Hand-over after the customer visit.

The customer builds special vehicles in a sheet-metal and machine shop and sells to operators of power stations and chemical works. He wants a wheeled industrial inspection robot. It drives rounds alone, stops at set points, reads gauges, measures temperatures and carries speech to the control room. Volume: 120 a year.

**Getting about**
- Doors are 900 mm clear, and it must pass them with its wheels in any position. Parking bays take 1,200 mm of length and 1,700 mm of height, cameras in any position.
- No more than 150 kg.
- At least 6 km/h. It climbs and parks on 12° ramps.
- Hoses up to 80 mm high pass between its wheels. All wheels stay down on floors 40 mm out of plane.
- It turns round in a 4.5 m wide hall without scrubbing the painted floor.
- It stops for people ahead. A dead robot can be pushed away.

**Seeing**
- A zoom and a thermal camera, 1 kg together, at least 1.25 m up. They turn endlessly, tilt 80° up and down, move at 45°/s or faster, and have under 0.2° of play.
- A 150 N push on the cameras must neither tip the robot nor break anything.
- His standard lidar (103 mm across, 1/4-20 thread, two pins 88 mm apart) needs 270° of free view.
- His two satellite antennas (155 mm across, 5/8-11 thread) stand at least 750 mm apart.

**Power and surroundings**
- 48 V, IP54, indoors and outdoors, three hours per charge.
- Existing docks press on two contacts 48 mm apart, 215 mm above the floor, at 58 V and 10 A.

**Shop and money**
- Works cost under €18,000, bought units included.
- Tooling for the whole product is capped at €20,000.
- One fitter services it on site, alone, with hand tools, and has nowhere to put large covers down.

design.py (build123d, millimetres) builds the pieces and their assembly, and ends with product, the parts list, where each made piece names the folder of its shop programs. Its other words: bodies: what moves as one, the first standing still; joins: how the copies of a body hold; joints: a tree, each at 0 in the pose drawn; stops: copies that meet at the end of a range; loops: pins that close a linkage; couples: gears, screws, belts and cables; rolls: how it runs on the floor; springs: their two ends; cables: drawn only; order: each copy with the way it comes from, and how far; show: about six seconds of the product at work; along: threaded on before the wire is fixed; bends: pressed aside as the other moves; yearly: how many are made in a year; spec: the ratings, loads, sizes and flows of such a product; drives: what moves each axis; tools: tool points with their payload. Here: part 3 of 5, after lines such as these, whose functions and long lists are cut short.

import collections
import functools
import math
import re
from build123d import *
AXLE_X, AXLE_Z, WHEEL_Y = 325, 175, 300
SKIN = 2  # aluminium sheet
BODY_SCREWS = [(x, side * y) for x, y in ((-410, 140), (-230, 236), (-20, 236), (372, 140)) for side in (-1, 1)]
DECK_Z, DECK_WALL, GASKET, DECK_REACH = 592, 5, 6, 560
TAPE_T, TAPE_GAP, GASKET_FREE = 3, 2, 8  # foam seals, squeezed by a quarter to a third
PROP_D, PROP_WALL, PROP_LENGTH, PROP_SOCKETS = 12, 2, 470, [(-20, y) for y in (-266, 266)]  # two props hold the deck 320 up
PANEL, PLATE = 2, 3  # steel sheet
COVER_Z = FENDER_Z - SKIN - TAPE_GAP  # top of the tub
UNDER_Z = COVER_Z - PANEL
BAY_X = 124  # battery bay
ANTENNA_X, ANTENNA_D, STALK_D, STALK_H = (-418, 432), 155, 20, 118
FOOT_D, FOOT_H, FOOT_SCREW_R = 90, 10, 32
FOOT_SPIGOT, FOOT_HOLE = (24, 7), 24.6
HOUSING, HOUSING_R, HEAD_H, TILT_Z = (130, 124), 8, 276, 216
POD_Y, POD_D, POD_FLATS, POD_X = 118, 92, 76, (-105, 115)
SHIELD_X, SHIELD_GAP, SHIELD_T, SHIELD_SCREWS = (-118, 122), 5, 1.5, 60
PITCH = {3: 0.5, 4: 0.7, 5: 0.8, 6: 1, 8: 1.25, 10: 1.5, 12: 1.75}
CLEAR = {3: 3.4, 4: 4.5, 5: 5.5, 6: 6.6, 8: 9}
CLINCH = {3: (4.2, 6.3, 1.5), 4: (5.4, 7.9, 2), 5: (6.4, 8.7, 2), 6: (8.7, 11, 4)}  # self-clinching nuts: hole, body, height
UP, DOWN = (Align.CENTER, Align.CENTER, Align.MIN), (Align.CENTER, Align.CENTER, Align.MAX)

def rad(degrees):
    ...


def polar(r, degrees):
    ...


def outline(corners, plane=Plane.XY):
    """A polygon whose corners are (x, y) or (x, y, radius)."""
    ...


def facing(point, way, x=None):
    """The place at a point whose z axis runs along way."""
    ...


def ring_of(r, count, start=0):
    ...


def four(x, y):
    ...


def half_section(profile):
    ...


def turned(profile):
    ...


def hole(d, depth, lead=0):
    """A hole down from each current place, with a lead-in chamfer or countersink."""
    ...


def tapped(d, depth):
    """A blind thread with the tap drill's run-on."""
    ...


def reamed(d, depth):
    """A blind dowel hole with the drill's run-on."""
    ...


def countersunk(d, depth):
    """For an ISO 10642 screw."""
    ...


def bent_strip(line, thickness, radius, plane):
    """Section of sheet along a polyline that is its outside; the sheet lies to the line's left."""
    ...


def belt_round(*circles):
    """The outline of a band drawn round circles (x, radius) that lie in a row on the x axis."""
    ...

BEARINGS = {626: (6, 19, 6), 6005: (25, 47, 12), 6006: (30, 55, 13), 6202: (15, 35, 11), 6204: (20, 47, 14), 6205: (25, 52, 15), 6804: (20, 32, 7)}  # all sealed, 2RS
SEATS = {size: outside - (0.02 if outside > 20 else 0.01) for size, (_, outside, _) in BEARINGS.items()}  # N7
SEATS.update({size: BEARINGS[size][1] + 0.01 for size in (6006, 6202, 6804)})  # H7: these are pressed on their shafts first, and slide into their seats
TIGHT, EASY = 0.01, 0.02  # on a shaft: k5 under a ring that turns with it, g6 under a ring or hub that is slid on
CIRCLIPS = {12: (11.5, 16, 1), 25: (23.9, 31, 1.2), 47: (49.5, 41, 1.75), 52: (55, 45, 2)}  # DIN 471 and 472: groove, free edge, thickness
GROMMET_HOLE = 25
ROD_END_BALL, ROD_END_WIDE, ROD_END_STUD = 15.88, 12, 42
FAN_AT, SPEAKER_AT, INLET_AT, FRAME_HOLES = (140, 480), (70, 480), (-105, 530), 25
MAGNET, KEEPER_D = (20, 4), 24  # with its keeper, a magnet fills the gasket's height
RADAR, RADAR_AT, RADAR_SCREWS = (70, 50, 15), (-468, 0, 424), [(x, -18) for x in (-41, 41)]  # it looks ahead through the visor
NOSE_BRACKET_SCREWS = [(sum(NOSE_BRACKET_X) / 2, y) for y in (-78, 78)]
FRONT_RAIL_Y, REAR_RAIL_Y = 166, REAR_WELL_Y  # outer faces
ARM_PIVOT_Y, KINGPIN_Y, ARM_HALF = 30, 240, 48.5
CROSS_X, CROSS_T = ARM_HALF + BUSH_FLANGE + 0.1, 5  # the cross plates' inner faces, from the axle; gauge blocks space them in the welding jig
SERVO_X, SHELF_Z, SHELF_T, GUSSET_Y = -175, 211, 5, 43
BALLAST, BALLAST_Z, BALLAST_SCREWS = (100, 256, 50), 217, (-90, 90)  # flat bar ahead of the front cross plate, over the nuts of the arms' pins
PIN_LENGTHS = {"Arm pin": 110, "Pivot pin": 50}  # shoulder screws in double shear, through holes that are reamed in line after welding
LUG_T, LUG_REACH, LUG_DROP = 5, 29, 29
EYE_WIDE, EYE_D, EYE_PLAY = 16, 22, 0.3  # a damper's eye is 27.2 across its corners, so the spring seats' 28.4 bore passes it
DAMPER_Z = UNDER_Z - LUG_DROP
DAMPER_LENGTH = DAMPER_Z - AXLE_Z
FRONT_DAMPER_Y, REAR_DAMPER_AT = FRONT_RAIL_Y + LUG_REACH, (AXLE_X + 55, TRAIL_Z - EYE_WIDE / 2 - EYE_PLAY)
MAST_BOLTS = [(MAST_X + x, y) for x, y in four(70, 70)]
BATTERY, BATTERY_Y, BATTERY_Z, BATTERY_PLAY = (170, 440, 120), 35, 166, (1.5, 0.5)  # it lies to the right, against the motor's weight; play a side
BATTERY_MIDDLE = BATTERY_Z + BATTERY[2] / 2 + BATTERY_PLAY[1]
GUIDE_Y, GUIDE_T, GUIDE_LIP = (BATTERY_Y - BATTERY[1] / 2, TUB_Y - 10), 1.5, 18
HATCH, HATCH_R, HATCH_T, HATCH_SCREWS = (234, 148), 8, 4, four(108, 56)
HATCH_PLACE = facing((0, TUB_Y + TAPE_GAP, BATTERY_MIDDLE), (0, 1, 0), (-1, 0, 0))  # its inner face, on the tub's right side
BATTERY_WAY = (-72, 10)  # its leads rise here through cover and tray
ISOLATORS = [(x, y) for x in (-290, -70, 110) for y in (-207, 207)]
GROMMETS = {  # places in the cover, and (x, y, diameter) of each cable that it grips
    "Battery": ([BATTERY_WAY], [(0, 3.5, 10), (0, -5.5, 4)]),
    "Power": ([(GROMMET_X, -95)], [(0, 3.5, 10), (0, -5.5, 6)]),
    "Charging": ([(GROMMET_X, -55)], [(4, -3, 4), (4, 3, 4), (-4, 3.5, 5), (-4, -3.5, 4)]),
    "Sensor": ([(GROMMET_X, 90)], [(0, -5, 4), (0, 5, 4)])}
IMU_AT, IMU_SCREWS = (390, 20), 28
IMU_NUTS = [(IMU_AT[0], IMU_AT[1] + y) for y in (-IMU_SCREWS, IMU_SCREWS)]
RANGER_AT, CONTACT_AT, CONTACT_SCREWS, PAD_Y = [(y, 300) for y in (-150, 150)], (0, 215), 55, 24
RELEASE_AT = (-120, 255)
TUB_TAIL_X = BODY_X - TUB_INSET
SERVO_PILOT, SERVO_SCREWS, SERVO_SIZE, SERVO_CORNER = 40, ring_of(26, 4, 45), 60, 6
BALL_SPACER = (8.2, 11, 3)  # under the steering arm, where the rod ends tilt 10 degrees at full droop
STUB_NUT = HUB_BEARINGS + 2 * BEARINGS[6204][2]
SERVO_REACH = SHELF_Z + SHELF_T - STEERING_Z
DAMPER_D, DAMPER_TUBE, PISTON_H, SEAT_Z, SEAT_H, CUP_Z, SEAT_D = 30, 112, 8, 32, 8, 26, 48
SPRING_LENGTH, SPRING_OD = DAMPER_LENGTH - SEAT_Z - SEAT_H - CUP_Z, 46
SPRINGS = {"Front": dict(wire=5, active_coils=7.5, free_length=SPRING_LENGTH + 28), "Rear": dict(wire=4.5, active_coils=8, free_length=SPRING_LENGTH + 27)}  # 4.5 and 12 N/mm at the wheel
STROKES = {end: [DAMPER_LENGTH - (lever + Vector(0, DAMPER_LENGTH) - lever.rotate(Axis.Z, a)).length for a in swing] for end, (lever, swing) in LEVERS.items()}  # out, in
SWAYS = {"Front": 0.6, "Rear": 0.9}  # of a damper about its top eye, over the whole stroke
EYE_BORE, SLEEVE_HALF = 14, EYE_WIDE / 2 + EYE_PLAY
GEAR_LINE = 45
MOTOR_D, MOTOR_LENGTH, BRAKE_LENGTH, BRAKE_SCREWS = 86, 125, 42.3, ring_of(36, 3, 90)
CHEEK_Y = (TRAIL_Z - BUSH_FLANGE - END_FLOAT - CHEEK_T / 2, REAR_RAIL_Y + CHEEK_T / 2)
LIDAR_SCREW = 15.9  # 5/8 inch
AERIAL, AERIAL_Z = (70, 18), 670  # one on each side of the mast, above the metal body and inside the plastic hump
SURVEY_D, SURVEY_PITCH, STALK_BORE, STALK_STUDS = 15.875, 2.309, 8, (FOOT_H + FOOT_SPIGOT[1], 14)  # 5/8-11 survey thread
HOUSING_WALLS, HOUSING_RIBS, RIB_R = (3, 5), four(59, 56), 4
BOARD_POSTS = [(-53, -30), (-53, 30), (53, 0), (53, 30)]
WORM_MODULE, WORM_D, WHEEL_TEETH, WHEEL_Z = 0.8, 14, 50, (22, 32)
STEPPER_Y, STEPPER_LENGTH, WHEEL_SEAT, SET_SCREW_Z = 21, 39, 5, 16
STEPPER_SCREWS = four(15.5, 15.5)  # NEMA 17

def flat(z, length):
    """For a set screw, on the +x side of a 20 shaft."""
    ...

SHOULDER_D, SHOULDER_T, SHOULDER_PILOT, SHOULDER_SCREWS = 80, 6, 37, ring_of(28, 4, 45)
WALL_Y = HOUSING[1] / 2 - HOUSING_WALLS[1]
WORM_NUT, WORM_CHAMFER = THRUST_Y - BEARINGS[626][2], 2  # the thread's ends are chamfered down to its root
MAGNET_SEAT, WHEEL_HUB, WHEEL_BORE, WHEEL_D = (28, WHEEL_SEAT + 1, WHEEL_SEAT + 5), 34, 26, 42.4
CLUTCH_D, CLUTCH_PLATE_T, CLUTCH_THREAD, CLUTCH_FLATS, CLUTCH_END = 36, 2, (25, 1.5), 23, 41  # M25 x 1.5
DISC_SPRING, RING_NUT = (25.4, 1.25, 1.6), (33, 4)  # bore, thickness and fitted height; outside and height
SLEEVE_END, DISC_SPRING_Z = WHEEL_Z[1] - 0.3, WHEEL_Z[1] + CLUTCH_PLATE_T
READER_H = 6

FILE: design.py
def make_encoder_reader():
    with BuildPart() as reader:
        with Locations((-1.5, 0)):
            Box(10, 10, READER_H, align=UP)
        with Locations((0, 0, READER_H)):
            hole(3.2, READER_H)
    return reader.part


def make_slip_ring():
    """A capsule that hangs by its flange in the post's bore."""
    return turned([(0, -22), (11.95, -22), (11.95, 0), (19, 0), (19, 2), (6.1, 2), (6.1, -2), (9.1, -2), (9.1, -18), (0, -18)])


def make_slip_ring_rotor():
    return turned([(0, -17.95), (9, -17.95), (9, -2.05), (6, -2.05), (6, 9), (0, 9)])


POD_FACE, HUB_GAP, SHAFT_COLLAR, SHAFT_WINDOW, WINDOW_AT = POD_Y - POD_FLATS / 2, 1, 23.5, 10, -20
POD_HUB_T = POD_FACE - HOUSING[1] / 2 - SHOULDER_T - HUB_GAP
BEARING_Y = WALL_Y - WHEEL_SEAT
WAVE_WASHER = (26.4, 31.6, 0.4, 1.6)  # bore, outside, thickness, fitted height: behind the left bearing it takes up the end play with 50 N
COLLAR = (WAVE_WASHER[3] - BEARING_Y, WALL_Y - CLUTCH_END)  # the left bearing and the clutch hub stop against its ends
JOURNALS, SEAL_TRACK = (COLLAR[0] - BEARINGS[6804][2], BEARING_Y + BEARINGS[6804][2]), 19.97  # the rings slide over the seals' tracks and are tight only on their own seats
TILT_SHAFT = [(12, 0.5 - POD_FACE, 0.5), (SEAL_TRACK, 0.5 - POD_FACE, 0.8), (SEAL_TRACK, JOURNALS[0] - 0.5), (20 + TIGHT, JOURNALS[0]), (20 + TIGHT, COLLAR[0]), (SHAFT_COLLAR, COLLAR[0]), (SHAFT_COLLAR, COLLAR[1]),
              (20 + TIGHT, COLLAR[1]), (20 + TIGHT, JOURNALS[1]), (SEAL_TRACK, JOURNALS[1] + 0.5), (SEAL_TRACK, POD_FACE - 0.5, 0.8), (12, POD_FACE - 0.5, 0.5)]
SPIGOT = BEARING_Y - HOUSING[1] / 2
SHOULDER = [(SEATS[6804], SPIGOT, 0.5), (SHOULDER_PILOT - 0.03, SPIGOT, 0.5), (SHOULDER_PILOT - 0.03, 0), (SHOULDER_D, 0, 0.3), (SHOULDER_D, SHOULDER_T, 1), (22, SHOULDER_T), (22, SPIGOT + 14), (28, SPIGOT + 14), (28, SPIGOT + 7, 0.3), (SEATS[6804], SPIGOT + 7)]
POD_HUB_D, POD_SCREWS = 66, ring_of(22, 4, 45)
TILT_STOP, STOP_PIN_R, STOP_GROOVE = 92, 19, (5, 3.5)  # a pin in each hub runs in a groove of its shoulder: degrees each way; wide, deep
POD_HUB = [(20, 0, 0.5), (POD_HUB_D, 0, 0.5), (POD_HUB_D, POD_HUB_T, 0.5), (20, POD_HUB_T)]
TILT_FLATS = [(side * (POD_FACE - POD_HUB_T / 2), 7) for side in (-1, 1)] + [(WALL_Y - SET_SCREW_Z, 8)]


def make_tilt_shaft():
    with BuildPart() as shaft:
        revolve(half_section(TILT_SHAFT), Axis.Z)
        for z, length in TILT_FLATS:
            flat(z, length)
        with Locations(facing((SHAFT_COLLAR / 2, 0, WINDOW_AT), (1, 0, 0))):
            hole(SHAFT_WINDOW, SHAFT_COLLAR / 2)  # for the cameras' leads
    return shaft.part


def make_wave_washer():
    bore, outside, thickness, height = WAVE_WASHER
    rim = lambda d: Edge.make_spline([(*polar(d / 2, a), (height - thickness) * (1 + math.cos(rad(3 * a))) / 2) for a in range(0, 360, 10)], periodic=True)
    with BuildPart() as washer:
        extrude(Face.make_surface_from_curves(rim(bore), rim(outside)), thickness, dir=(0, 0, 1))
    return washer.part


def make_cable_bush():
    return turned([(8.4, -4), (SHAFT_WINDOW - 0.05, -4, 0.3), (SHAFT_WINDOW - 0.05, 0), (13, 0), (13, 1), (8.4, 1, 0.5)])


def make_shoulder():
    half = TILT_STOP - math.degrees((STOP_GROOVE[0] - 4) / 2 / STOP_PIN_R)
    with BuildPart() as shoulder:
        revolve(half_section(SHOULDER), Axis.Z)
        with Locations(*[(x, y, SHOULDER_T) for x, y in SHOULDER_SCREWS]):
            countersunk(4, SHOULDER_T)
        with BuildSketch(Plane.XY.offset(SHOULDER_T)):
            SlotArc(Edge.make_three_point_arc(*(polar(STOP_PIN_R, a) for a in (-half, 0, half))), STOP_GROOVE[0])
        extrude(amount=-STOP_GROOVE[1], mode=Mode.SUBTRACT)
    return shoulder.part


def make_pod_hub():
    with BuildPart() as hub:
        revolve(half_section(POD_HUB), Axis.Z)
        with Locations(*[facing((x, y, 0), (0, 0, -1)) for x, y in POD_SCREWS]):
            countersunk(4, POD_HUB_T)
        with Locations(facing((POD_HUB_D / 2, 0, POD_HUB_T / 2), (1, 0, 0))):
            hole(6, POD_HUB_D / 2)
        with Locations(facing((-STOP_PIN_R, 0, 0), (0, 0, -1))):
            reamed(3.97, 6)
    return hub.part


# Pods: z runs from the tilt axis toward the lens, the flats face x, y is up
POD_WALLS, POD_RIBS, BEZEL_T, BEZEL_SPIGOT, POD_CAP_T = (3.5, 5), four(31.5, 23.5), 4, 5, 6
POD_Z = (POD_CAP_T - POD_X[1], -POD_X[0] - BEZEL_T)
SHIELD_Z = -sum(SHIELD_X) / 2
WINDOW_INSET, THERMAL_WINDOW, GLASS_T = 10, 40, 2
SLED_Y, SLED_HALF, SLED_SCREWS, CAMERA_SCREWS = -30, 24, [(x, -12) for x in (-14, 14)], [(x, z) for x in (-8, 8) for z in (25, 65)]
KEEL_WIDE, KEEL_SCREWS, SLED_END = 8, (4, 89), 95  # the sled hangs from a rib in the pod's roof, screwed to it before and behind the camera


def pod_outline(radial=0, sideways=0, z=0):
    with BuildSketch(Plane.XY.offset(z)) as sketch:
        Circle(POD_D / 2 - radial)
        Rectangle(POD_FLATS - 2 * sideways, POD_D, mode=Mode.INTERSECT)
        fillet(sketch.vertices(), 4)
    return sketch.sketch


def pod_section():
    with BuildSketch() as sketch:
        add(pod_outline())
        add(pod_outline(*POD_WALLS), mode=Mode.SUBTRACT)
        with Locations(*POD_RIBS):
            Circle(RIB_R)
        with Locations((0, SKIN - SLED_Y)):
            RectangleRounded(KEEL_WIDE, POD_D / 2 - 1 - SKIN + SLED_Y, 0.8, align=(Align.CENTER, Align.MIN))
    return sketch.sketch


def make_pod():
    """An extruded tube; the hub is screwed to its -x flat, the sunshield to the other."""
    with BuildPart() as pod:
        with BuildSketch(Plane.XY.offset(POD_Z[0])):
            add(pod_section())
        extrude(amount=POD_Z[1] - POD_Z[0])
        with Locations(*[facing((0, POD_D / 2, z), (0, 1, 0)) for z in KEEL_SCREWS]):
            hole(CLEAR[3], POD_D / 4)
        with Locations(facing((-POD_FLATS / 2, 0, 0), (-1, 0, 0), (0, 0, 1))):
            hole(14, POD_WALLS[1])
            with Locations(*POD_SCREWS):
                hole(4, POD_WALLS[1])
        with Locations(*[facing((POD_FLATS / 2, 0, SHIELD_Z + z), (1, 0, 0)) for z in (-SHIELD_SCREWS, SHIELD_SCREWS)]):
            hole(3, POD_WALLS[1])
        with Locations(*[facing((x, y, POD_Z[0]), (0, 0, -1)) for x, y in POD_RIBS]):
            tapped(3, 9)
    return pod.part


def make_zoom_pod():
    left = make_pod()
    with BuildPart() as pod:
        mirror(left, Plane.YZ)
    return pod.part


def window_outline(thermal, inset=0):
    if not thermal:
        return pod_outline(WINDOW_INSET - 1 + inset, WINDOW_INSET + 1 + inset)
    with BuildSketch() as sketch:
        Circle(THERMAL_WINDOW / 2 - inset)
    return sketch.sketch


def bezel(thermal):
    """Its face lies on z = 0; the window is bonded into a rebate."""
    with BuildPart() as plate:
        extrude(pod_outline(), -BEZEL_T)
        with BuildSketch():
            add(pod_outline(POD_WALLS[0] + 0.1, 11))
            with Locations((0, -SLED_Y)):
                RectangleRounded(KEEL_WIDE + 6, POD_D / 4, 3.5, align=(Align.CENTER, Align.MIN), mode=Mode.SUBTRACT)  # clears the pod's rib
        extrude(amount=-BEZEL_T - BEZEL_SPIGOT)
        extrude(window_outline(thermal), -GLASS_T, mode=Mode.SUBTRACT)
        extrude(window_outline(thermal, 3), -BEZEL_T - BEZEL_SPIGOT, mode=Mode.SUBTRACT)
    return plate.part


def make_zoom_bezel():
    return bezel(False)


def make_thermal_bezel():
    return bezel(True)


def make_window(thermal):
    with BuildPart() as window:
        extrude(window_outline(thermal, 0.2), -GLASS_T)
    return window.part


def make_pod_cap():
    with BuildPart() as cap:
        extrude(pod_outline(), -POD_CAP_T)
        with Locations(*[facing((x, y, -POD_CAP_T), (0, 0, -1)) for x, y in POD_RIBS]):
            countersunk(3, POD_CAP_T)
        with Locations(*SLED_SCREWS):
            hole(3, POD_CAP_T)
    return cap.part


def make_camera_sled():
    with BuildPart() as sled:
        extrude(bent_strip([(0, POD_Z[0]), (SLED_Y - SKIN, POD_Z[0]), (SLED_Y - SKIN, SLED_END)][::-1], SKIN, SKIN, Plane.YZ), SLED_HALF, both=True)
        with Locations(*[(x, y, POD_Z[0] + SKIN) for x, y in SLED_SCREWS]):
            hole(CLEAR[3], SKIN)
        for d, spots in ((CLEAR[3], CAMERA_SCREWS), (CLINCH[3][0], [(0, z) for z in KEEL_SCREWS])):
            with Locations(*[facing((x, SLED_Y, z), (0, 1, 0)) for x, z in spots]):
                hole(d, SKIN)
    return sled.part


def camera_threads():
    with Locations(*[facing((x, SLED_Y, z), (0, -1, 0)) for x, z in CAMERA_SCREWS]):
        hole(3, 5)


def make_zoom_camera():
    with BuildPart() as camera:
        with Locations((0, 0, 12)):
            Box(50, -2 * SLED_Y, 72, align=UP)
            Cylinder(22, 86, align=UP)
        camera_threads()
    return camera.part


def make_thermal_camera():
    with BuildPart() as camera:
        with Locations((0, 0, 15)):
            Box(40, 40, 42, align=UP)
            Cylinder(18, 72, align=UP)
            Cylinder(15, 84, align=UP)
        with Locations((0, SLED_Y, 15)):
            Box(24, 11, 58, align=(Align.CENTER, Align.MIN, Align.MIN))
        camera_threads()
    return camera.part


SHIELD_R, SHIELD_SIDE = POD_D / 2 + SHIELD_GAP + SHIELD_T, POD_FLATS / 2 + SHIELD_GAP + SHIELD_T

def make_sunshield():
    """Over the top and down the outer flat; turned end for end, it serves the other pod."""
    eave = 42
    with BuildPart() as shield:
        with BuildSketch() as strip:
            with BuildLine():
                for inset in (0, SHIELD_T):
                    r, side = SHIELD_R - inset, SHIELD_SIDE - inset
                    ThreePointArc(polar(r, 90 + eave + 5), (0, r), polar(r, 90 - eave))
                    FilletPolyline(polar(r, 90 - eave), (side, (r - side * math.sin(rad(eave))) / math.cos(rad(eave))), (side, -27), radius=2 * SHIELD_T - inset)
                Line(polar(SHIELD_R, 90 + eave + 5), polar(SHIELD_R - SHIELD_T, 90 + eave + 5))
                Line((SHIELD_SIDE, -27), (SHIELD_SIDE - SHIELD_T, -27))
            make_face()
        extrude(amount=(SHIELD_X[1] - SHIELD_X[0]) / 2, both=True)
        with Locations(*[facing((SHIELD_SIDE, 0, z), (1, 0, 0)) for z in (-SHIELD_SCREWS, SHIELD_SCREWS)]):
            hole(CLEAR[3], SHIELD_T)
    return shield.part


BOARD_T, HEAD_BOARD, HEAD_BOARD_POST, HEAD_BOARD_WAY = 1.6, (116, 76), 55, 14
CONTROLLER, CONTROLLER_POSTS, CONTROLLER_AT = (130, 90), four(60, 40), (62, -42)
CONTROLLER_PLUGS = {"Supply": (-57, 16), "Safety": (-57, -16), "Traction": (-40, -38), "Steering": (-18, -38), "Left ranger": (18, -38), "Right ranger": (40, -38),
                    "Brake": (57, -20), "Fan": (57, -4), "Head": (57, 18), "Inertial": (38, 38), "Radar": (-14, 38), "Computer": (-38, 38),
                    "Battery": (10, 38), "Dock": (-57, 0), "Socket": (0, -38)}
HEAD_PLUGS = {"Slip ring": (-22, -2), "Pan motor": (-15, 24), "Tilt motor": (-47, 17), "Pan encoder": (44, -12), "Tilt encoder": (38, 30), "Thermal": (-32, -24), "Zoom": (32, -24)}


def bare_board(size, posts, way=0):
    with BuildPart() as board:
        Box(*size, BOARD_T, align=UP)
        with Locations(*[(x, y, BOARD_T) for x, y in posts]):
            hole(3.2, BOARD_T)
        if way:
            Cylinder(way / 2, BOARD_T, align=UP, mode=Mode.SUBTRACT)
    return board.part


def make_head_board():
    return bare_board(HEAD_BOARD, BOARD_POSTS, HEAD_BOARD_WAY)


def make_vehicle_controller():
    return bare_board(CONTROLLER, CONTROLLER_POSTS)


# ======== Electrics
TRAY_X, TRAY_Y, TRAY_Z, LUG = (-330, 138), 218, COVER_Z + 20 + PLATE, 12
MODULES = {  # middle, turn on the tray, (length between the lugs, width, height), cooling fins; 50 stay free before each socket in use
    "Traction drive": ((57, -150), 0, (130, 90, 50), 9), "Steering drive": ((-292, -110), 90, (110, 60, 35), 6),
    "Converter 24 V": ((-193, -165), 0, (90, 60, 30), 6), "Converter 12 V": ((-193, -90), 0, (90, 60, 30), 6),
    "Industrial computer": ((57, 108), 0, (130, 165, 55), 16), "AI computer": ((-107, 112), 90, (110, 90, 45), 9),
    "Router": ((-253, 163), 0, (90, 60, 28), 0), "Satellite receiver": ((-253, 88), 0, (90, 60, 28), 0)}
DIN_AT, DIN_LENGTH, DIN_SCREWS = (-78, -102), 190, 87
SWITCHGEAR = {"Fuse holder": (-58, 36, 62), "Contactor": (-15, 46, 68), "Safety relay": (22, 23, 68), "Terminal block": (49, 30, 42), "Charge guard": (73, 18, 62)}  # place along the rail, width, height
module_screws = lambda size: four(size[0] / 2 + LUG / 2, size[1] / 2 - 5)[1:3]


def module_place(name):
    (x, y), turn, *_ = MODULES[name]
    return Pos(x, y, TRAY_Z) * Rot(0, 0, turn)


HOOD, HOOD_T, HOOD_FOOT = (150, 100, 72), 1.5, 12  # over the controller, outside
HOOD_SCREWS = four(55, (HOOD[1] + HOOD_FOOT + 1) / 2)
TRAY_NUTS = {4: [tuple((module_place(name) * Pos(spot)).position)[:2] for name, (_, _, size, _) in MODULES.items() for spot in module_screws(size)] + [(DIN_AT[0], DIN_AT[1] + y) for y in (-DIN_SCREWS, DIN_SCREWS)],
             3: [(CONTROLLER_AT[0] + x, CONTROLLER_AT[1] + y) for x, y in CONTROLLER_POSTS + HOOD_SCREWS]}


def make_electronics_tray():
    with BuildPart() as tray:
        with BuildSketch(Plane.XY.offset(TRAY_Z)):
            with Locations((sum(TRAY_X) / 2, 0)):
                RectangleRounded(TRAY_X[1] - TRAY_X[0], 2 * TRAY_Y, 12)
            with Locations((SERVO_X, 0)):
                RectangleRounded(SERVO_SIZE + 10, SERVO_SIZE + 10, 6, mode=Mode.SUBTRACT)
        extrude(amount=-PLATE)
        for d, spots in ((CLEAR[6], ISOLATORS), (CLINCH[4][0], TRAY_NUTS[4]), (CLINCH[3][0], TRAY_NUTS[3]), (GROMMET_HOLE, [BATTERY_WAY])):
            with Locations(*[(x, y, TRAY_Z) for x, y in spots]):
                hole(d, PLATE)
    return tray.part


def make_controller_hood():
    """It keeps drips off the board; the leads and the air pass its open ends."""
    length, width, height = HOOD
    half = [(width / 2 + HOOD_FOOT, 0), (width / 2 - HOOD_T, 0), (width / 2 - HOOD_T, height - HOOD_T)]
    with BuildPart() as hood:
        extrude(bent_strip([(-y, z) for y, z in half] + half[::-1], HOOD_T, HOOD_T, Plane.YZ), length / 2, both=True)
        with Locations(*[(x, y, HOOD_T) for x, y in HOOD_SCREWS]):
            hole(CLEAR[3], HOOD_T)
    return hood.part


def lugged_case(size, fins, screws, sockets):
    """A bought unit's case with a mounting lug at each end and a row of sockets."""
    length, width, height = size
    with BuildPart() as case:
        Box(length + 2 * LUG, width, 2, align=UP)
        Box(*size, align=UP)
        if fins:
            with Locations((0, 0, height)), GridLocations(0, width / (fins + 1), 1, fins):
                Box(length, width / (fins + 1) / 2, 8, align=DOWN, mode=Mode.SUBTRACT)
        with Locations(*sockets):
            Box(8, 8, 8)
        with Locations(*[(x, y, 2) for x, y in screws]):
            hole(CLEAR[4], 2)
    return case.part


def make_module(name):
    _, _, size, fins = MODULES[name]
    return lugged_case(size, fins, module_screws(size), [(end * size[0] / 2, k * size[1] / 4, size[2] / 2) for end in (-1, 1) for k in (-1, 0, 1)])


def make_inertial_unit():
    return lugged_case((2 * IMU_SCREWS - LUG, 40, 28), 0, [(-IMU_SCREWS, 0), (IMU_SCREWS, 0)], [(0, 20, 14)])


def make_radar():
    return lugged_case(RADAR, 0, RADAR_SCREWS, [(x, -RADAR[1] / 2, RADAR[2] / 2) for x in (-RADAR_SOCKET, RADAR_SOCKET)])


def make_radio_aerial():
    d, height = AERIAL
    return turned([(0, 0), (d, 0), (d, height, 5), (0, height)])


RADAR_SOCKET = 24
BATTERY_HANDLE, BATTERY_HANDLE_Z = (110, 46, 14), 40  # wide, proud, thick
BATTERY_PLUG, BATTERY_PLUG_AT = (40, 30, 30), (-40, 88)  # on the same end, with its leads upward


def make_battery():
    (wide, proud, thick), end, outward = BATTERY_HANDLE, BATTERY[1] / 2, (Align.CENTER, Align.MIN, Align.CENTER)
    with BuildPart() as battery:
        Box(*BATTERY, align=UP)
        fillet(battery.edges().filter_by(Axis.Z), 8)
        with Locations((0, end, BATTERY_HANDLE_Z)):
            Box(wide, proud, thick, align=outward)
            Box(wide - 20, proud - 12, thick, align=outward, mode=Mode.SUBTRACT)
        with Locations((BATTERY_PLUG_AT[0], end, BATTERY_PLUG_AT[1])):
            Box(*BATTERY_PLUG, align=outward)
    return battery.part


def make_din_rail():
    """Top hat 35 x 7.5 to EN 60715, along y."""
    half = [(17.5, 6.5), (13.5, 6.5), (13.5, 0)]
    with BuildPart() as rail:
        extrude(outline([(-17.5, 6.5), (-13.5, 6.5), (-13.5, 0), *half[::-1], (17.5, 7.5), (12.5, 7.5), (12.5, 1), (-12.5, 1), (-12.5, 7.5), (-17.5, 7.5)], Plane.XZ), DIN_LENGTH / 2, both=True)
        with Locations((0, -DIN_SCREWS, 1), (0, DIN_SCREWS, 1)):
            hole(CLEAR[4], 1)
    return rail.part


def make_switchgear(name):
    """It hooks over the rail's lips."""
    _, width, height = SWITCHGEAR[name]
    half = [(17.6, 7.5), (17.6, 6.4), (16.9, 6.4), (18, 3), (38, 3), (38, 0.65 * height), (22, 0.65 * height), (22, height)]
    with BuildPart() as unit:
        extrude(outline(half + [(-x, z) for x, z in half[::-1]], Plane.XZ), width / 2, both=True)
    return unit.part


def make_panel_unit(head, neck, length):
    """A unit held in one hole by a nut: head is its (diameter, height) before the panel."""
    return turned([(0, -length), (neck - 2, -length), (neck - 2, -14), (neck, -14), (neck, 0), (head[0], 0), (head[0], head[1], 1), (0, head[1])])


def make_stop_button():
    return turned([(0, -47), (20, -47), (20, -14), (22, -14), (22, 0), (29.5, 0), (29.5, 11, 1), (18, 11), (18, 20), (40, 20, 1), (40, 30), (34, 37), (21, 39), (0, 39)])


def make_release_knob():
    """Pulled and given a quarter turn, it holds the brake off, so that a dead robot can be pushed; the switch on the brake's lever then keeps the drives off."""
    return turned([(0, -40), (10, -40), (10, -14), (12, -14), (12, 0), (20, 0), (20, 3), (8, 3), (8, 14), (34, 14, 1), (34, 20, 2), (0, 20)])


def make_isolator_switch():
    with BuildPart() as switch:
        add(make_panel_unit((34, 6), 22, 48))
        Box(8, 32, 22, align=UP)
    return switch.part


FRAME_T = 4


def framed(z=0):
    """A 60 flange of a fan or speaker, under z."""
    with BuildPart() as frame:
        with BuildSketch(Plane.XY.offset(z)):
            RectangleRounded(60, 60, 4)
        extrude(amount=-FRAME_T)
        with Locations(*[(x, y, z) for x, y in four(FRAME_HOLES, FRAME_HOLES)]):
            hole(4.3, FRAME_T)
    return frame.part


def make_fan():
    with BuildPart() as fan:
        add([framed(), framed(FRAME_T - 25)])
        Cylinder(29.5, 25, align=DOWN)
        with Locations(*four(FRAME_HOLES, FRAME_HOLES)):
            Cylinder(4, 25, align=DOWN)
            hole(4.3, 25)
        hole(57, 22)
        with Locations((0, 0, -2)):
            Cylinder(13, 21, align=DOWN)
        with Locations((0, 0, -22)), PolarLocations(20.5, 6):
            hole(14, 3)
        with PolarLocations(19, 7), Locations(Location((0, 0, -11), (40, 0, 0))):
            Box(15, 1.2, 16)
    return fan.part


def make_speaker():
    with BuildPart() as speaker:
        add(framed())
        revolve(half_section([(0, -FRAME_T), (54, -FRAME_T), (52, -8), (32, -18), (32, -28), (0, -28)]), Axis.Z)
        Cone(8, 25, 7, align=DOWN, mode=Mode.SUBTRACT)
        with Locations((0, 0, -28)):
            Box(36, 30, 14, align=DOWN)  # its amplifier
    return speaker.part


BLOCK_T, PAD, PAD_T, PAD_SEAT = 20, (36, 28), 4, 1  # the pads stand 3 further out than the release knob, so that a dock meets them first
POST_BACK, LUG_RING, LUG_BARREL = 18, 0.8, 20
CHARGING_POST = [(5, -POST_BACK), (14, -POST_BACK, 0.5), (14, 0), (10, 0), (10, BLOCK_T - PAD_SEAT, 0.3), (5, BLOCK_T - PAD_SEAT)]  # M5 right through


def make_charging_post():
    """The pad is screwed to one end and the cable's lug to the other, metal on metal and without threadlocker; terminal lacquer covers the lug."""
    return turned(CHARGING_POST)


def make_cable_lug():
    with BuildPart() as lug:
        extrude(belt_round((0, 5), (11, 2)), LUG_RING)
        with Locations(facing((10, 0, 2.8), (1, 0, 0))):
            Cylinder(2.7, LUG_BARREL - 10, align=UP)
        Cylinder(2.65, LUG_RING, align=UP, mode=Mode.SUBTRACT)
    return lug.part


def make_charging_block():
    with BuildPart() as block:
        with BuildSketch():
            RectangleRounded(2 * CONTACT_SCREWS + 20, 40, 4)
        extrude(amount=BLOCK_T)
        with BuildSketch(Plane.XY.offset(BLOCK_T)), Locations((-PAD_Y, 0), (PAD_Y, 0)):
            RectangleRounded(PAD[0] + 0.3, PAD[1] + 0.3, 4.5)
        extrude(amount=-PAD_SEAT, mode=Mode.SUBTRACT)
        for d, x in ((CLEAR[5], CONTACT_SCREWS), (10.2, PAD_Y)):
            with Locations((-x, 0, BLOCK_T), (x, 0, BLOCK_T)):
                hole(d, BLOCK_T)
    return block.part


def make_charging_pad():
    with BuildPart() as pad:
        with BuildSketch():
            RectangleRounded(*PAD, 4.5)
        extrude(amount=PAD_T)
        with Locations((0, 0, PAD_T)):
            countersunk(5, PAD_T)
    return pad.part


# ======== Pieces
WHITE, BLACK, GRAPHITE = "#dfe3e8 paint", "black paint", "#2b2d30 paint"
PIECES = {}


def made(material, finish, *names):
    PIECES.update({name: {"folder": name.lower().replace(" ", "_"), "material": material, "finish": finish} for name in names})


def bought(name, sold_as, material=None, finish=None, grams=None, threads=None):
    facts = {"bought": sold_as, "material": material, "finish": finish, "grams": grams, "threads": threads}
    PIECES[name] = {key: fact for key, fact in facts.items() if fact}
    return name


def thread(d, start, end, male=False, pitch=None):
    return {"male": male, "d": d, "pitch": pitch or PITCH[d], "from": list(start), "to": list(end)}


def threads_along_z(d, spots, z0, z1, **words):
    return [thread(d, (x, y, z0), (x, y, z1), **words) for x, y in spots]


CENTRE = [(0, 0)]
made("mild steel S235", BLACK, "Battery tub", "Bulkhead", "Front rail", "Rear rail", "Cross plate", "Servo shelf", "Gusset", "Damper lug", "Mast pedestal", "Front panel", "Rear panel", "Tub cover",
     "Axle tube", "Axle flange", "Trailing arm", "Pivot boss", "Pivot cheek", "Battery guide", "Battery stop")
made("aluminium 5052-H32", WHITE, "Fender", "Nose band", "Tail band", "Side wall", "Sunshield", "Head lid", "Ground plate", "Battery hatch")
made("aluminium 5052-H32", BLACK, "Waist", "Deck rim")
made("aluminium 5052-H32", "aluminium", "Nose bracket", "Lidar bracket", "Electronics tray", "Camera sled", "Deck pad", "Lidar riser", "Controller hood")
made("ABS", "#dfe3e8 plastic", "Deck")
made("PC", "black plastic", "Visor")
made("PA12", "black plastic", "Nose recess")
made("ABS", "black plastic", "Prop cup")
made("rubber EPDM", "grey rubber", "Foot gasket")
made("rubber EPDM", "#dfe3e8 rubber", "Mast collar")
made("rubber EPDM", "#2b2d30 rubber", "Lidar collar")
made("acetal (POM)", "black plastic", "Charging block")
made("brass C260", "brass", "Charging pad")
made("brass C360", "brass", "Charging post")
made("aluminium 6061-T6", "aluminium", "Swing arm", "Front hub", "Spring seat", "Gearcase", "Gearcase cover", "Mast foot", "Worm bracket", "Pan spacer", "Knuckle", "Left knuckle", "Deck prop")
made("aluminium 6061-T6", WHITE, "Antenna foot", "Mast flange", "Head base", "Neck", "Head floor", "Shoulder", "Pod hub", "Pod cap", "Zoom bezel", "Thermal bezel")
made("aluminium 6063-T6", WHITE, "Mast", "Head housing", "Pod", "Zoom pod")
made("aluminium 6061-T6", GRAPHITE, "Hub cap")
made("aluminium 6061-T6", "#8a8f96 paint", "Antenna stalk")
made("steel DC01", GRAPHITE, "Rim half")
made("steel C45", "zinc steel", "Tie rod", "Stub spacer", "Rear hub")
made("mild steel S235", "zinc steel", "Bearing keeper", "Nose ballast")
made("alloy steel 42CrMo4", "zinc steel", "Stub axle", "Half shaft", "Steering arm")  # from quenched and tempered bar, as are the worm and the kingpin
made("case-hardening steel 16MnCr5", "steel", "Final gear", "First gear", "Lay shaft")
made("alloy steel 42CrMo4", "steel", "Worm")
made("stainless steel 420", "stainless steel", "Kingpin")
made("stainless steel 303", "stainless steel", "Pan post", "Tilt shaft", "Eye sleeve", "Clutch hub")
made("stainless steel 304", "stainless steel", "Clutch plate")
made("spring steel", "black paint", "Front spring", "Rear spring")
made("FR4", "green", "Vehicle controller", "Head board")
PIECES["Stub axle"]["threads"] = threads_along_z(20, CENTRE, STUB_NUT - 0.5, STUB_NUT + 6.5, male=True, pitch=1)
PIECES["Worm"]["threads"] = threads_along_z(6, CENTRE, WORM_NUT - 9, WORM_NUT - 0.5, male=True)
PIECES["Clutch hub"]["threads"] = threads_along_z(CLUTCH_THREAD[0], CENTRE, DISC_SPRING_Z, CLUTCH_END, male=True, pitch=CLUTCH_THREAD[1])
PIECES["Spring seat"]["threads"] = threads_along_z(DAMPER_D, CENTRE, 0, SEAT_H, pitch=1.5)
PIECES["Charging post"]["threads"] = threads_along_z(5, CENTRE, -POST_BACK, BLOCK_T - PAD_SEAT)
PIECES["Antenna foot"]["threads"] = threads_along_z(SURVEY_D, CENTRE, -FOOT_SPIGOT[1], FOOT_H, pitch=SURVEY_PITCH)
PIECES["Antenna stalk"]["threads"] = [thread(SURVEY_D, (0, 0, a), (0, 0, b), True, SURVEY_PITCH) for a, b in ((-STALK_STUDS[0], -3), (STALK_H + 3, STALK_H + STALK_STUDS[1]))]

# Screws are class 10.9 with zinc flake; all that have no nylon-insert nut, and the hubs' lock and ring nuts, go in with threadlocker,
# except those of the deck's lock, the battery hatch and the charging posts.
for d in CLINCH:
    bought(f"Clinch nut M{d}", f"CLINCH M{d}")
for size in BEARINGS:
    for ring in ("inner", "outer"):
        bought(f"Bearing {size} {ring} ring", "ball bearing 6006-2RS, 30 x 55 x 13" if size == 6006 else f"BEARING {size}", *(("steel", "steel", 55) if size == 6006 else ()))
for size, (_, _, thickness) in CIRCLIPS.items():
    bought(f"Circlip {size}", f"shaft circlip DIN 471 {size} x {thickness}" if size < 40 else f"bore circlip DIN 472 {size} x {thickness}", "spring steel", "blackened steel")
for d in (4, 6, 8, 10):
    bought(f"Nyloc nut M{d}", f"ISO10511 M{d}")
bought("Thin nut M8", "ISO4035 M8")
for name, length in PIN_LENGTHS.items():
    bought(name, f"stainless shoulder screw 12 x {length}, M10, ISO 7379", "stainless steel", "stainless steel", threads=threads_along_z(10, CENTRE, -length, -length - 16, male=True))
bought("Cable lug", "tinned crimp ring lug 5.3, for 2.5 mm2", "copper", "nickel")
bought("Spring washer M5", "stainless spring lock washer DIN 127, 5.1 x 9.2 x 1.2", "stainless steel", "stainless steel")
bought("Sealing washer M6", "stainless washer with a bonded EPDM face, 6.6 x 22 x 2", "stainless steel", "stainless steel")
bought("Deck spacer", f"aluminium spacer 6.4 x 20 x {GASKET}", "aluminium", "aluminium")
bought("Hatch spacer", f"aluminium spacer 6.4 x 12 x {TAPE_GAP}", "aluminium", "aluminium")
bought("Hatch pad", "self-adhesive EPDM foam pad 120 x 30 x 12", "foam", "black rubber")
bought("Prop clip", f"self-adhesive nylon clip for {PROP_D} tube", "PA6", "black plastic")
bought("Weld nut M8", "hexagon weld nut DIN 929 M8", "steel", BLACK, threads=threads_along_z(8, CENTRE, 0, 6.5))
bought("Lock nut", "shaft lock nut KM 4, M20 x 1", "steel", "steel", threads=threads_along_z(20, CENTRE, 0, 6, pitch=1))
bought("Large washer M8", "large washer ISO 7093 M8, 8.4 x 24 x 2", "steel", "zinc steel")
bought("Spacer washer M6", f"large washer ISO 7094 M6, 6.6 x 22 x {TAPE_GAP}", "steel", "zinc steel")
bought("Large washer M5", "large washer ISO 7094 M5, 5.5 x 18 x 2", "steel", "zinc steel")
bought("Case dowel", "ISO2338 6x16")
bought("Lidar pin", "ISO2338 4x14")
bought("Head dowel", "ISO2338 4x10")
bought("Gear key", "round-ended key 6 x 6 x 20 to DIN 6885", "steel", "steel")
bought("Hub key", "round-ended key 6 x 6 x 25 to DIN 6885", "steel", "steel")
bought("Bush", "flanged composite bush 12 x 14 x 12, flange 20", "steel", "bronze")
bought("Axle seal", "rotary shaft seal 25 x 52 x 7, type A, nbr", "rubber NBR", "black rubber")
bought("Tilt seal", "rotary shaft seal 20 x 28 x 7, type A, nbr", "rubber NBR", "black rubber")
bought("Neck seal", "rotary shaft seal 30 x 40 x 7, type A, nbr", "rubber NBR", "black rubber")
bought("Oil plug", "breather plug M10 x 1.5", "brass", "brass", threads=threads_along_z(10, CENTRE, 0, -10, male=True))
for name, (_, ways) in GROMMETS.items():
    bought(f"{name} grommet", f"multiple cable grommet for a {GROMMET_HOLE} hole, cables {' + '.join(str(d) for _, _, d in ways)}", "rubber EPDM", "black rubber")
bought("Open grommet", f"rubber grommet for a {GROMMET_HOLE} mm hole, 25 x 19, 3 mm panel", "rubber EPDM", "black rubber")
bought("Cable bush", "push-in cable bush for a 10 hole, bore 8.4", "PA6", "black plastic")
for name in ("Servo seal", "Body seal", "Hatch seal"):
    bought(name, f"self-adhesive EPDM foam sealing tape, {TAPE_T} thick, cut to length", "foam", "grey rubber")
bought("Deck gasket", f"self-adhesive soft EPDM foam sealing tape 10 x {GASKET_FREE}, semi-closed cells, cut to length", "foam", "black rubber", 30)
bought("Deck magnet", "MAGNET 20x4")
bought("Magnet keeper", f"self-adhesive steel counter plate for magnets, {KEEPER_D} x 2", "steel", "zinc steel")
bought("Vent filter", "self-adhesive framed filter 60 x 60 with a water-repellent mat, IP54", "ABS", "black plastic", 6)
bought("Isolator", "rubber buffer mount 20 x 20 M6, stud 18 mm and tapped hole", "rubber NR", "black rubber", 20, [thread(6, (0, 0, 0), (0, 0, -18), True), thread(6, (0, 0, 20), (0, 0, 14))])
bought("Ball spacer", "stainless rod end spacer {} x {} x {}".format(*BALL_SPACER), "stainless steel", "stainless steel")
bought("Shield spacer", "aluminium spacer 3.2 x 8 x 5", "aluminium", "aluminium")
for name, length in (("Short standoff", 8), ("Long standoff", HEAD_BOARD_POST)):
    bought(name, f"male-female hexagon standoff M3 x {length} + 6", "brass", "brass", threads=[thread(3, (0, 0, 0), (0, 0, -6), True), thread(3, (0, 0, length), (0, 0, length - 6))])
bought("Rod end", "maintenance-free male rod end M8 to ISO 12240-4, 10 kN", "steel", "zinc steel", 22, [thread(8, (17, 0, 0), (ROD_END_STUD, 0, 0), True)])
bought("Rod end ball", PIECES["Rod end"]["bought"], "steel", "steel", 10)
bought("Tyre", "foam-filled block-tread tyre 4.00-6, 350 x 100", "rubber", "black rubber", 2900)
for end in SPRINGS:
    sold_as = f"coil-over shock absorber, {DAMPER_LENGTH} between eyes, {STROKES[end][1] - STROKES[end][0]:.0f} stroke, with bushed eyes and a bump rubber of 90 Shore A"
    bought(f"{end} damper", sold_as, "aluminium", "black paint", 170, threads_along_z(DAMPER_D, CENTRE, -16, -52, male=True, pitch=1.5))
    bought(f"{end} damper rod", sold_as, "steel", "chrome", 130)
    bought(f"{end} bump rubber", sold_as, "rubber NR", "black rubber")

SERVO = "steering servo 48 V 200 W with absolute encoder and planetary gearbox 50:1, frame 60, IP65"
MOTOR = "brushless traction motor 48 V 1 kW, 3000 rpm, 3.2 N m, with Hall sensors and encoder, pinion m1 z17, IP65"
DIFFERENTIAL = "limited-slip bevel differential gearbox, 200 N m, its plate clutches preloaded to 65 N m"
BRAKE = "spring-applied brake 4 N m, 24 V, bore 14, 87 x 42.3, flange, with sealing ring, hand release lever and its safety switch, 2 NC, IP67"
STEPPER, SLIP_RING = "hybrid stepper motor NEMA 17 x 39 with flying leads, 1.2 A, 0.42 N m", "capsule slip ring 12 mm, 15 ways of 2 A, with Ethernet"
bought("Steering servo", SERVO, "aluminium", "black paint", 2000, threads_along_z(5, SERVO_SCREWS, 0, 9))
bought("Steering servo shaft", SERVO, "steel", "steel", 100, threads_along_z(5, CENTRE, 0.5 - SERVO_REACH, 12.5 - SERVO_REACH))
bought("Traction motor", MOTOR, "aluminium", "black paint", 2800, threads_along_z(4, BRAKE_SCREWS, MOTOR_LENGTH, MOTOR_LENGTH - 10))
bought("Traction rotor", MOTOR, "steel", "steel", 1400)
bought("Brake", BRAKE, "steel", "zinc steel", 900)
bought("Brake disc", BRAKE, "steel", "steel", 80)
bought("Release switch", BRAKE, "PA6", "#c0281e plastic", 15)
bought("Differential", DIFFERENTIAL, "steel", "steel", 1150)
bought("Side gear", DIFFERENTIAL, "steel", "steel", 80)
bought("Stepper", STEPPER, "steel", "black paint", 216, threads_along_z(3, STEPPER_SCREWS, 0, -4.5))
bought("Stepper shaft", STEPPER, "steel", "steel", 8)
bought("Slip ring", SLIP_RING, "ABS", "black plastic", 12)
bought("Slip ring rotor", SLIP_RING, "ABS", "black plastic", 3)
for name in ("Head socket", "Head plug"):
    bought(name, "keyed shielded circular connector, 14 poles of 3 A: flange socket and cable plug", "aluminium", "nickel", 20)
bought("Worm wheel", f"throated worm wheel, module {WORM_MODULE}, {WHEEL_TEETH} teeth, for a right-hand single-start worm of {WORM_D} pitch diameter, bore {WHEEL_BORE} H7", "phosphor bronze", "bronze")
bought("Disc spring", "disc spring for torque limiters, 36 x 25.4 x 1.25, 2.05 high, 1460 N at 1.6", "spring steel", "blackened steel")
bought("Ring nut", "slotted ring or lock nut M25x1.5, 6 slots, 33 x 4", "brass", "nickel", threads=threads_along_z(CLUTCH_THREAD[0], CENTRE, 0, RING_NUT[1], pitch=CLUTCH_THREAD[1]))
PIECES[bought("Wave washer", "wave spring washer for bearing 6201, 31.6 x 26.4 x 0.4, 50 N", "spring steel", "steel")]["flexible"] = True
bought("Encoder magnet", "two-track magnetic ring for an absolute encoder, 28 x 34 x 4", "ferrite", "dark grey plastic", 6)
bought("Encoder reader", "absolute magnetic encoder read head 5 V, 18 bit, SPI", "ABS", "black plastic", 2)
LIDAR = "16-line lidar, 103 x 81, 12 V 8 W, IP67"
bought("Lidar", LIDAR, "aluminium", GRAPHITE, 800, threads_along_z(6.35, CENTRE, 0, 8, pitch=1.27))
bought("Lidar window", LIDAR, "PC", "#1c4f86 plastic", 40)
bought("Lidar screw", "socket cap screw 1/4-20 x 5/8", "steel", "stainless steel", threads=threads_along_z(6.35, CENTRE, 0, -LIDAR_SCREW, male=True, pitch=1.27))
bought("Antenna", "GNSS survey antenna 155, 5/8-11, 5 V, with its lead and SMB plug through the thread", "ASA", "#dfe3e8 plastic", 350, threads_along_z(SURVEY_D, CENTRE, 0, STALK_STUDS[1] + 2, pitch=SURVEY_PITCH))
bought("Radio aerial", "self-adhesive 5G and WLAN puck antenna 70 x 18 for metal faces, with twin lead", "ASA", "black plastic", 70)
under_camera = [thread(3, (x, SLED_Y, z), (x, SLED_Y + 5, z)) for x, z in CAMERA_SCREWS]
bought("Zoom camera", "30x zoom network camera block, 12 V 5 W", "aluminium", "black paint", 300, under_camera)
bought("Thermal camera", "thermal camera core 640 x 512 with 25 mm lens, 12 V 3 W", "aluminium", "black paint", 190, under_camera)
bought("Zoom window", "toughened glass window, 2 thick", "glass", "black glass")
bought("Thermal window", "germanium window 40 x 2, coated", "glass", "black glass", 13)
bought("Battery", "LiFePO4 battery pack 48 V 20 Ah with BMS protection, current shunt and CAN, 60 A fuse, thermistor, handle and a keyed plug for power and data", "steel", "#27507a paint", 10500)
for name, sold_as, grams in (
        ("Traction drive", "brushless servo drive 48 V, 25 A, 50 A peak, CAN, two-channel forward inhibit", 650), ("Steering drive", "servo drive 48 V, 8 A, 16 A peak, CAN", 280),
        ("Converter 24 V", "DC-DC converter 48 V to 24 V 8 A", 300), ("Converter 12 V", "DC-DC converter 48 V to 12 V 12 A", 300),
        ("Industrial computer", "fanless industrial computer 12 V 35 W", 1300), ("AI computer", "AI vision computer 12 V 25 W", 600),
        ("Router", "5G and WLAN router with Ethernet switch, 12 V 8 W", 260), ("Satellite receiver", "dual-antenna RTK receiver 12 V 3 W", 200), ("Inertial unit", "inertial measurement unit 24 V 1 W, CAN", 80),
        ("Radar", "60 GHz obstacle radar 24 V 3 W, 120 x 100 degrees, 0.1 to 5 m, CAN and two stop contacts", 90)):
    bought(name, sold_as, "aluminium", "dark grey paint", grams)
for name, sold_as, grams in (("Fuse holder", "DIN rail fuse holder with 40 A and 10 A fuses, 80 V DC", 170), ("Contactor", "DIN rail DC contactor 63 A with precharge and mirror contact, coil 24 V", 330),
                             ("Safety relay", "two-channel safety relay 24 V with monitored manual reset", 160), ("Terminal block", "DIN rail distribution terminal block 80 A", 90),
                             ("Charge guard", "rail-mounted twin blocking diode with 15 A fuse and a sense terminal, 80 V DC", 90)):
    bought(name, sold_as, "PA6", "light grey plastic", grams)
bought("DIN rail", f"top hat rail 35 x 7.5, EN 60715, {DIN_LENGTH} long", "steel", "zinc steel")
PANEL_UNITS = {"Reset button": ((29.5, 11), 22, 47), "Charge socket": ((26, 4), 20, 26), "Microphone": ((16, 3), 12, 18), "Ultrasonic sensor": ((24, 5), 18, 45)}  # head, thread, length
for name, sold_as, finish, grams, neck in (
        ("Stop button", "mushroom emergency stop button for a 22 hole, IP65, 2 NC, 24 V", "#c0281e plastic", 60, 22), ("Isolator switch", "battery isolator switch 48 V 100 A", "black plastic", 90, 22),
        ("Reset button", "flush momentary push button for a 22 hole, IP65, 1 NO, 24 V", "#1f5fb0 plastic", 40, 22),
        ("Charge socket", "charging socket 58 V 10 A, IP67, with cap and a contact that the plug opens", "black plastic", 30, 20), ("Microphone", "panel microphone 12 V, IP65", "black plastic", 12, 12),
        ("Ultrasonic sensor", "ultrasonic sensor M18, 24 V, 0.2 to 3 m", "black plastic", 35, 18), ("Release knob", "twist-lock pull knob with Bowden cable", "#c0281e plastic", 40, 12)):
    pitch = 1.5 if neck > 18 else 1
    bought(name, sold_as, "PA6", finish, grams, threads_along_z(neck, CENTRE, 0, -14, male=True, pitch=pitch))
    bought(f"Panel nut M{neck}", f"panel nut M{neck} x {pitch}", "brass", "nickel", threads=threads_along_z(neck, CENTRE, 0, 4, pitch=pitch))
bought("Fan", "fan 60 x 25 with ribbed corners, 24 V 2 W, IP55", "PBT-GF30", "black plastic", 65)
bought("Speaker", "waterproof active speaker 60 mm with 10 W amplifier, 12 V, line input", "ABS", "black plastic", 130)


# ======== Where each copy sits, and the order of assembly
PLACES, BODIES, JOINS = collections.defaultdict(list), {"chassis": []}, []
JOINTS, STOPS, LOOPS, COUPLES, COILS, BUFFERS, DRIVES = [], [], [], [], [], [], []
X, Y, Z = Vector(1, 0, 0), Vector(0, 1, 0), Vector(0, 0, 1)
SIDES = {"left": -1, "right": 1}
OVER = Rot(180, 0, 0)
SCREW_KINDS = {"Cap": "ISO4762", "Button": "ISO7380", "Countersunk": "ISO10642", "Set": "ISO4026"}


def at(frame, *point):
    return [round(v, 4) for v in (frame * Pos(*point)).position]


def along(frame, way=Z):
    return [round(v, 6) for v in (frame * Pos(way)).position - frame.position]


def lift(z):
    return Pos(0, 0, z)


def on(spots, z, turn=Location()):
    return [Pos(x, y, z) * turn for x, y in spots]


class Stage:
    """What is put together as one group. Places and ways lie in its frame; without a way, a piece comes down its own z axis."""

    def __init__(self, name, body="chassis", frame=Location()):
        self.name, self.body, self.frame, self.steps = name, body, frame, []

    def enter(self, piece, place, body=None, **joins):
        PLACES[piece].append(self.frame * place)
        copy = f"{piece}-{len(PLACES[piece])}"
        BODIES.setdefault(body or self.body, []).append(copy)
        JOINS.extend([copy, other, how] for how, others in joins.items() for other in ([others] if isinstance(others, str) else others))
        return copy

    def step(self, copies, way, travel, aside=None):
        """aside: further moves of the way out, where the straight one ends among other pieces."""
        how = {"path": [along(self.frame, move) for move in (way * travel, *aside)]} if aside else {"from": along(self.frame, way), "travel": travel}
        self.steps.append({"put": copies, **(how if any("put" in step for step in self.steps) else {})})
        return copies

    def fit(self, piece, place=Location(), way=None, travel=100, body=None, aside=None, **joins):
        return self.step([self.enter(piece, place, body, **joins)], way or Vector(along(place)), travel, aside)[0]

    def each(self, piece, places, travel=30, aside=None, **joins):
        """Several copies that come the same way."""
        return self.step([self.enter(piece, place, **joins) for place in places], Vector(along(places[0])), travel, aside)

    def screws(self, kind, d, length, places, body=None, aside=None):
        name = bought(f"{kind} screw M{d}x{length}", f"{SCREW_KINDS[kind]} M{d}x{length}")
        return self.each(name, places, length + 10, aside, body=body)

    def unit(self, fixed, moving, place, body, way=None, travel=100, **joins):
        """A bought unit whose moving part belongs to another body."""
        return self.step([self.enter(fixed, place, **joins), self.enter(moving, place, body)], way or Vector(along(place)), travel)

    def bearing(self, size, place, way, inner, outer, shaft=None, seat=None):
        """inner and outer are the rings' bodies, shaft and seat what they are pressed on and into."""
        rings = [self.enter(f"Bearing {size} {ring} ring", place, body, press=tight or []) for ring, body, tight in (("inner", inner, shaft), ("outer", outer, seat))]
        return self.step(rings, way, 60)

    def take(self, stage, way, travel, aside=None):
        self.steps.append({"group": stage.name, "steps": stage.steps})
        self.step([f"@{stage.name}"], way, travel, aside)


def joint(name, parent, place, way=Z, kind="hinge", span=None, **words):
    """The joint that moves the body of the same name."""
    JOINTS.append({"name": name, "type": kind, "on": parent, "moves": name, "at": at(place), "axis": along(place, way), **({"range": [round(v, 2) for v in span]} if span else {}), **words})


LUG_PAIR = (SLEEVE_HALF, -SLEEVE_HALF - LUG_T)
rail_place = lambda side, y: Pos(0, side * y + PLATE * (side < 0))


def build_subframe(bulkhead):
    """It is welded on its own jig and is open at both ends while the swing arms' holes are drilled and reamed in line from the nose.
    Two ground bars stay in the holes while it is welded to the bulkhead, and are drawn before the front panel goes on."""
    frame = Stage("front subframe")
    rails = [frame.fit("Front rail", rail_place(side, FRONT_RAIL_Y), Y * side, weld=bulkhead) for side in (-1, 1)]
    plates = [frame.fit("Cross plate", Pos(x - AXLE_X), Z, 260, weld=rails) for x in (-CROSS_X - CROSS_T, CROSS_X)]
    shelf = frame.fit("Servo shelf", Pos(SERVO_X, 0, SHELF_Z + SHELF_T), travel=200, weld=[plates[1], bulkhead])
    gussets = [frame.fit("Gusset", Pos(0, y), Z, 200, weld=[shelf, plates[1], bulkhead]) for y in (-GUSSET_Y, GUSSET_Y + PLATE)]
    for rail, side in zip(rails, (-1, 1)):
        for z in LUG_PAIR:
            frame.fit("Damper lug", facing((-AXLE_X, side * FRONT_DAMPER_Y, DAMPER_Z), X * side, Y * side) * lift(z), Z, weld=rail)
    return frame, rails, plates, gussets

def build_tub(robot):
    tub = robot.fit("Battery tub")
    robot.each("Clinch nut M6", [HATCH_PLACE * place for place in on(HATCH_SCREWS, -TAPE_GAP - PANEL, OVER)], 10, press=tub)
    walls = [robot.fit("Bulkhead", Pos(x), X * sign, 30, weld=tub) for x, sign in ((-BAY_X, -1), (BAY_X - PANEL, 1))]
    for level in (Location(), OVER):
        for wall, turn in zip(walls, (180, 0)):
            robot.fit("Battery guide", Pos(0, sum(GUIDE_Y) / 2, BATTERY_MIDDLE) * Rot(0, 0, turn) * level, -Y, 30, aside=[Z * 240], weld=wall)
    robot.fit("Battery stop", facing((0, GUIDE_Y[0], BATTERY_MIDDLE), Y, X), Z, 200, weld=walls)
    subframe, front_rails, plates, gussets = build_subframe(walls[0])
    robot.take(subframe, -X, 100)
    rails = {"Front": front_rails, "Rear": [robot.fit("Rear rail", rail_place(side, REAR_RAIL_Y), X, weld=walls[1]) for side in (-1, 1)]}
    for rail, side in zip(rails["Rear"], (-1, 1)):
        for y, seams in zip(CHEEK_Y, ([walls[1]], [walls[1], rail])):
            robot.fit("Pivot cheek", Pos(0, side * y), -Z, 120, weld=seams)
    pedestal = robot.fit("Mast pedestal", weld=rails["Rear"])
    robot.each("Weld nut M8", on(MAST_BOLTS, UNDER_Z - PLATE, OVER), weld=pedestal)
    for side in (-1, 1):
        for z in LUG_PAIR:
            robot.fit("Damper lug", facing((REAR_DAMPER_AT[0], side * REAR_DAMPER_AT[1], DAMPER_Z), -Y, X) * lift(z), Z, weld=pedestal)
    panels = [robot.fit(f"{end} panel", way=X * sign, travel=150, weld=rails[end]) for end, sign in (("Front", -1), ("Rear", 1))]
    top = Stage("tub cover")
    cover = top.fit("Tub cover", weld=[tub, *walls, pedestal, *panels, *plates, *gussets, *rails["Front"], *rails["Rear"]])
    top.each("Clinch nut M6", on(BODY_SCREWS + NOSE_BRACKET_SCREWS + ISOLATORS, UNDER_Z, OVER), 10, press=cover)
    top.each("Clinch nut M4", on(IMU_NUTS, UNDER_Z, OVER), 10, press=cover)
    robot.take(top, Z, 60)
    for name, (spots, _) in GROMMETS.items():
        robot.each(f"{name} grommet", on(spots, COVER_Z), snap=cover)
    robot.fit("Body seal", lift(COVER_Z), glue=cover)
    tail = lambda y, z: facing((TUB_TAIL_X, y, z), X, Y)
    pair = lambda y, z: [tail(*CONTACT_AT) * Pos(side * y, 0, z) for side in (-1, 1)]
    robot.each("Clinch nut M5", [place * OVER for place in pair(CONTACT_SCREWS, -PANEL)], 10, press=panels[1])
    for spot in RANGER_AT:
        fit_panel_unit(robot, "Ultrasonic sensor", tail(*spot), 18, PANEL)
    fit_panel_unit(robot, "Release knob", tail(*RELEASE_AT), 12, PANEL)
    contacts = Stage("charging contacts")
    contacts.fit("Charging block", tail(*CONTACT_AT))
    for place in pair(PAD_Y, 0):
        contacts.fit("Charging post", place, -X, 30)
    contacts.each("Charging pad", pair(PAD_Y, BLOCK_T - PAD_SEAT))
    contacts.screws("Countersunk", 5, 16, pair(PAD_Y, BLOCK_T - PAD_SEAT + PAD_T))
    robot.take(contacts, X, 40)
    robot.screws("Button", 5, 25, pair(CONTACT_SCREWS, BLOCK_T))
    on_posts = lambda z: [facing((TUB_TAIL_X - POST_BACK - z, y, CONTACT_AT[1]), -X, Z) for y in (-PAD_Y, PAD_Y)]
    robot.each("Cable lug", on_posts(0))
    robot.each("Spring washer M5", on_posts(LUG_RING))
    robot.screws("Cap", 5, 12, on_posts(LUG_RING + 1.2))
    robot.fit("Nose ballast", Pos(-AXLE_X - CROSS_X - CROSS_T - BALLAST[0] / 2, 0, BALLAST_Z), -X, 10, aside=[Z * -260])
    robot.screws("Button", 8, 16, [facing((-AXLE_X - CROSS_X, y, BALLAST_Z), X) for y in BALLAST_SCREWS], aside=[Z * -200])


def fit_panel_unit(stage, name, place, neck, wall):
    stage.fit(name, place, travel=70)
    stage.fit(f"Panel nut M{neck}", place * lift(-wall) * OVER, travel=150)


def coil_over(end, side, foot, arm):
    """A damper whose lower eye lies at foot, on the body arm; the eyes' pins run along foot's x."""
    name, top = f"{end.lower()} {side} damper", lift(DAMPER_LENGTH)
    damper = Stage(name, name, foot)
    parts = ((f"{end} damper", top, name), (f"{end} damper rod", Location(), f"{name} rod"), (f"{end} bump rubber", lift(CUP_Z + 4), f"{name} rod"))
    tube, rod, rubber = damper.step([damper.enter(*part) for part in parts], Z, 0)
    spring = damper.fit(f"{end} spring", lift(CUP_Z), travel=DAMPER_LENGTH)
    for z in (0, SEAT_H):
        damper.fit("Spring seat", lift(CUP_Z + SPRING_LENGTH + z))
    for eye, body in ((top, "chassis"), (Location(), arm)):
        damper.fit("Eye sleeve", eye * Rot(0, 90, 0), travel=30, body=body)
    BUFFERS.append([rubber, tube])
    joint(name, "chassis", foot * top, X, span=(-SWAYS[end], SWAYS[end]))
    joint(f"{name} rod", name, foot, kind="slide", span=STROKES[end])
    STOPS.extend({"joint": f"{name} rod", "at": round(stroke, 2), "between": [rod, tube]} for stroke in STROKES[end])
    LOOPS.append({"between": [f"{name} rod", arm], "at": at(foot), "axis": along(foot, X)})
    COILS.append({"copy": spring, "from": [name, at(foot, 0, 0, CUP_Z + SPRING_LENGTH)], "to": [f"{name} rod", at(foot, 0, 0, CUP_Z)]})
    return damper


def pin_eye(stage, eye, half, length, aside=None):
    """A bolt and nut along the z axis of eye, over cheeks that end at half."""
    stage.screws("Button", 8, length, [eye * lift(half)], aside=aside)
    stage.fit("Nyloc nut M8", eye * OVER * lift(half), travel=length - 2 * half + 2, aside=aside)


def pin_pivot(stage, name, head):
    """A shoulder screw through both cheeks; its nut seats on the shoulder and doesn't pinch them."""
    stage.fit(name, head, travel=PIN_LENGTHS[name] + 18)
    stage.fit("Nyloc nut M10", head * lift(-PIN_LENGTHS[name]) * OVER, travel=20)


LUGS_HALF = EYE_WIDE / 2 + EYE_PLAY + LUG_T
GEARBOX = facing((AXLE_X, 0, AXLE_Z), -Y, (-math.cos(rad(GEAR_LINE)), 0, math.sin(rad(GEAR_LINE))))
rear_side = lambda sign: facing((AXLE_X, 0, AXLE_Z), Y * sign, X)
front_side = lambda sign: facing((-AXLE_X, sign * KINGPIN_Y, AXLE_Z), Y * sign, X)
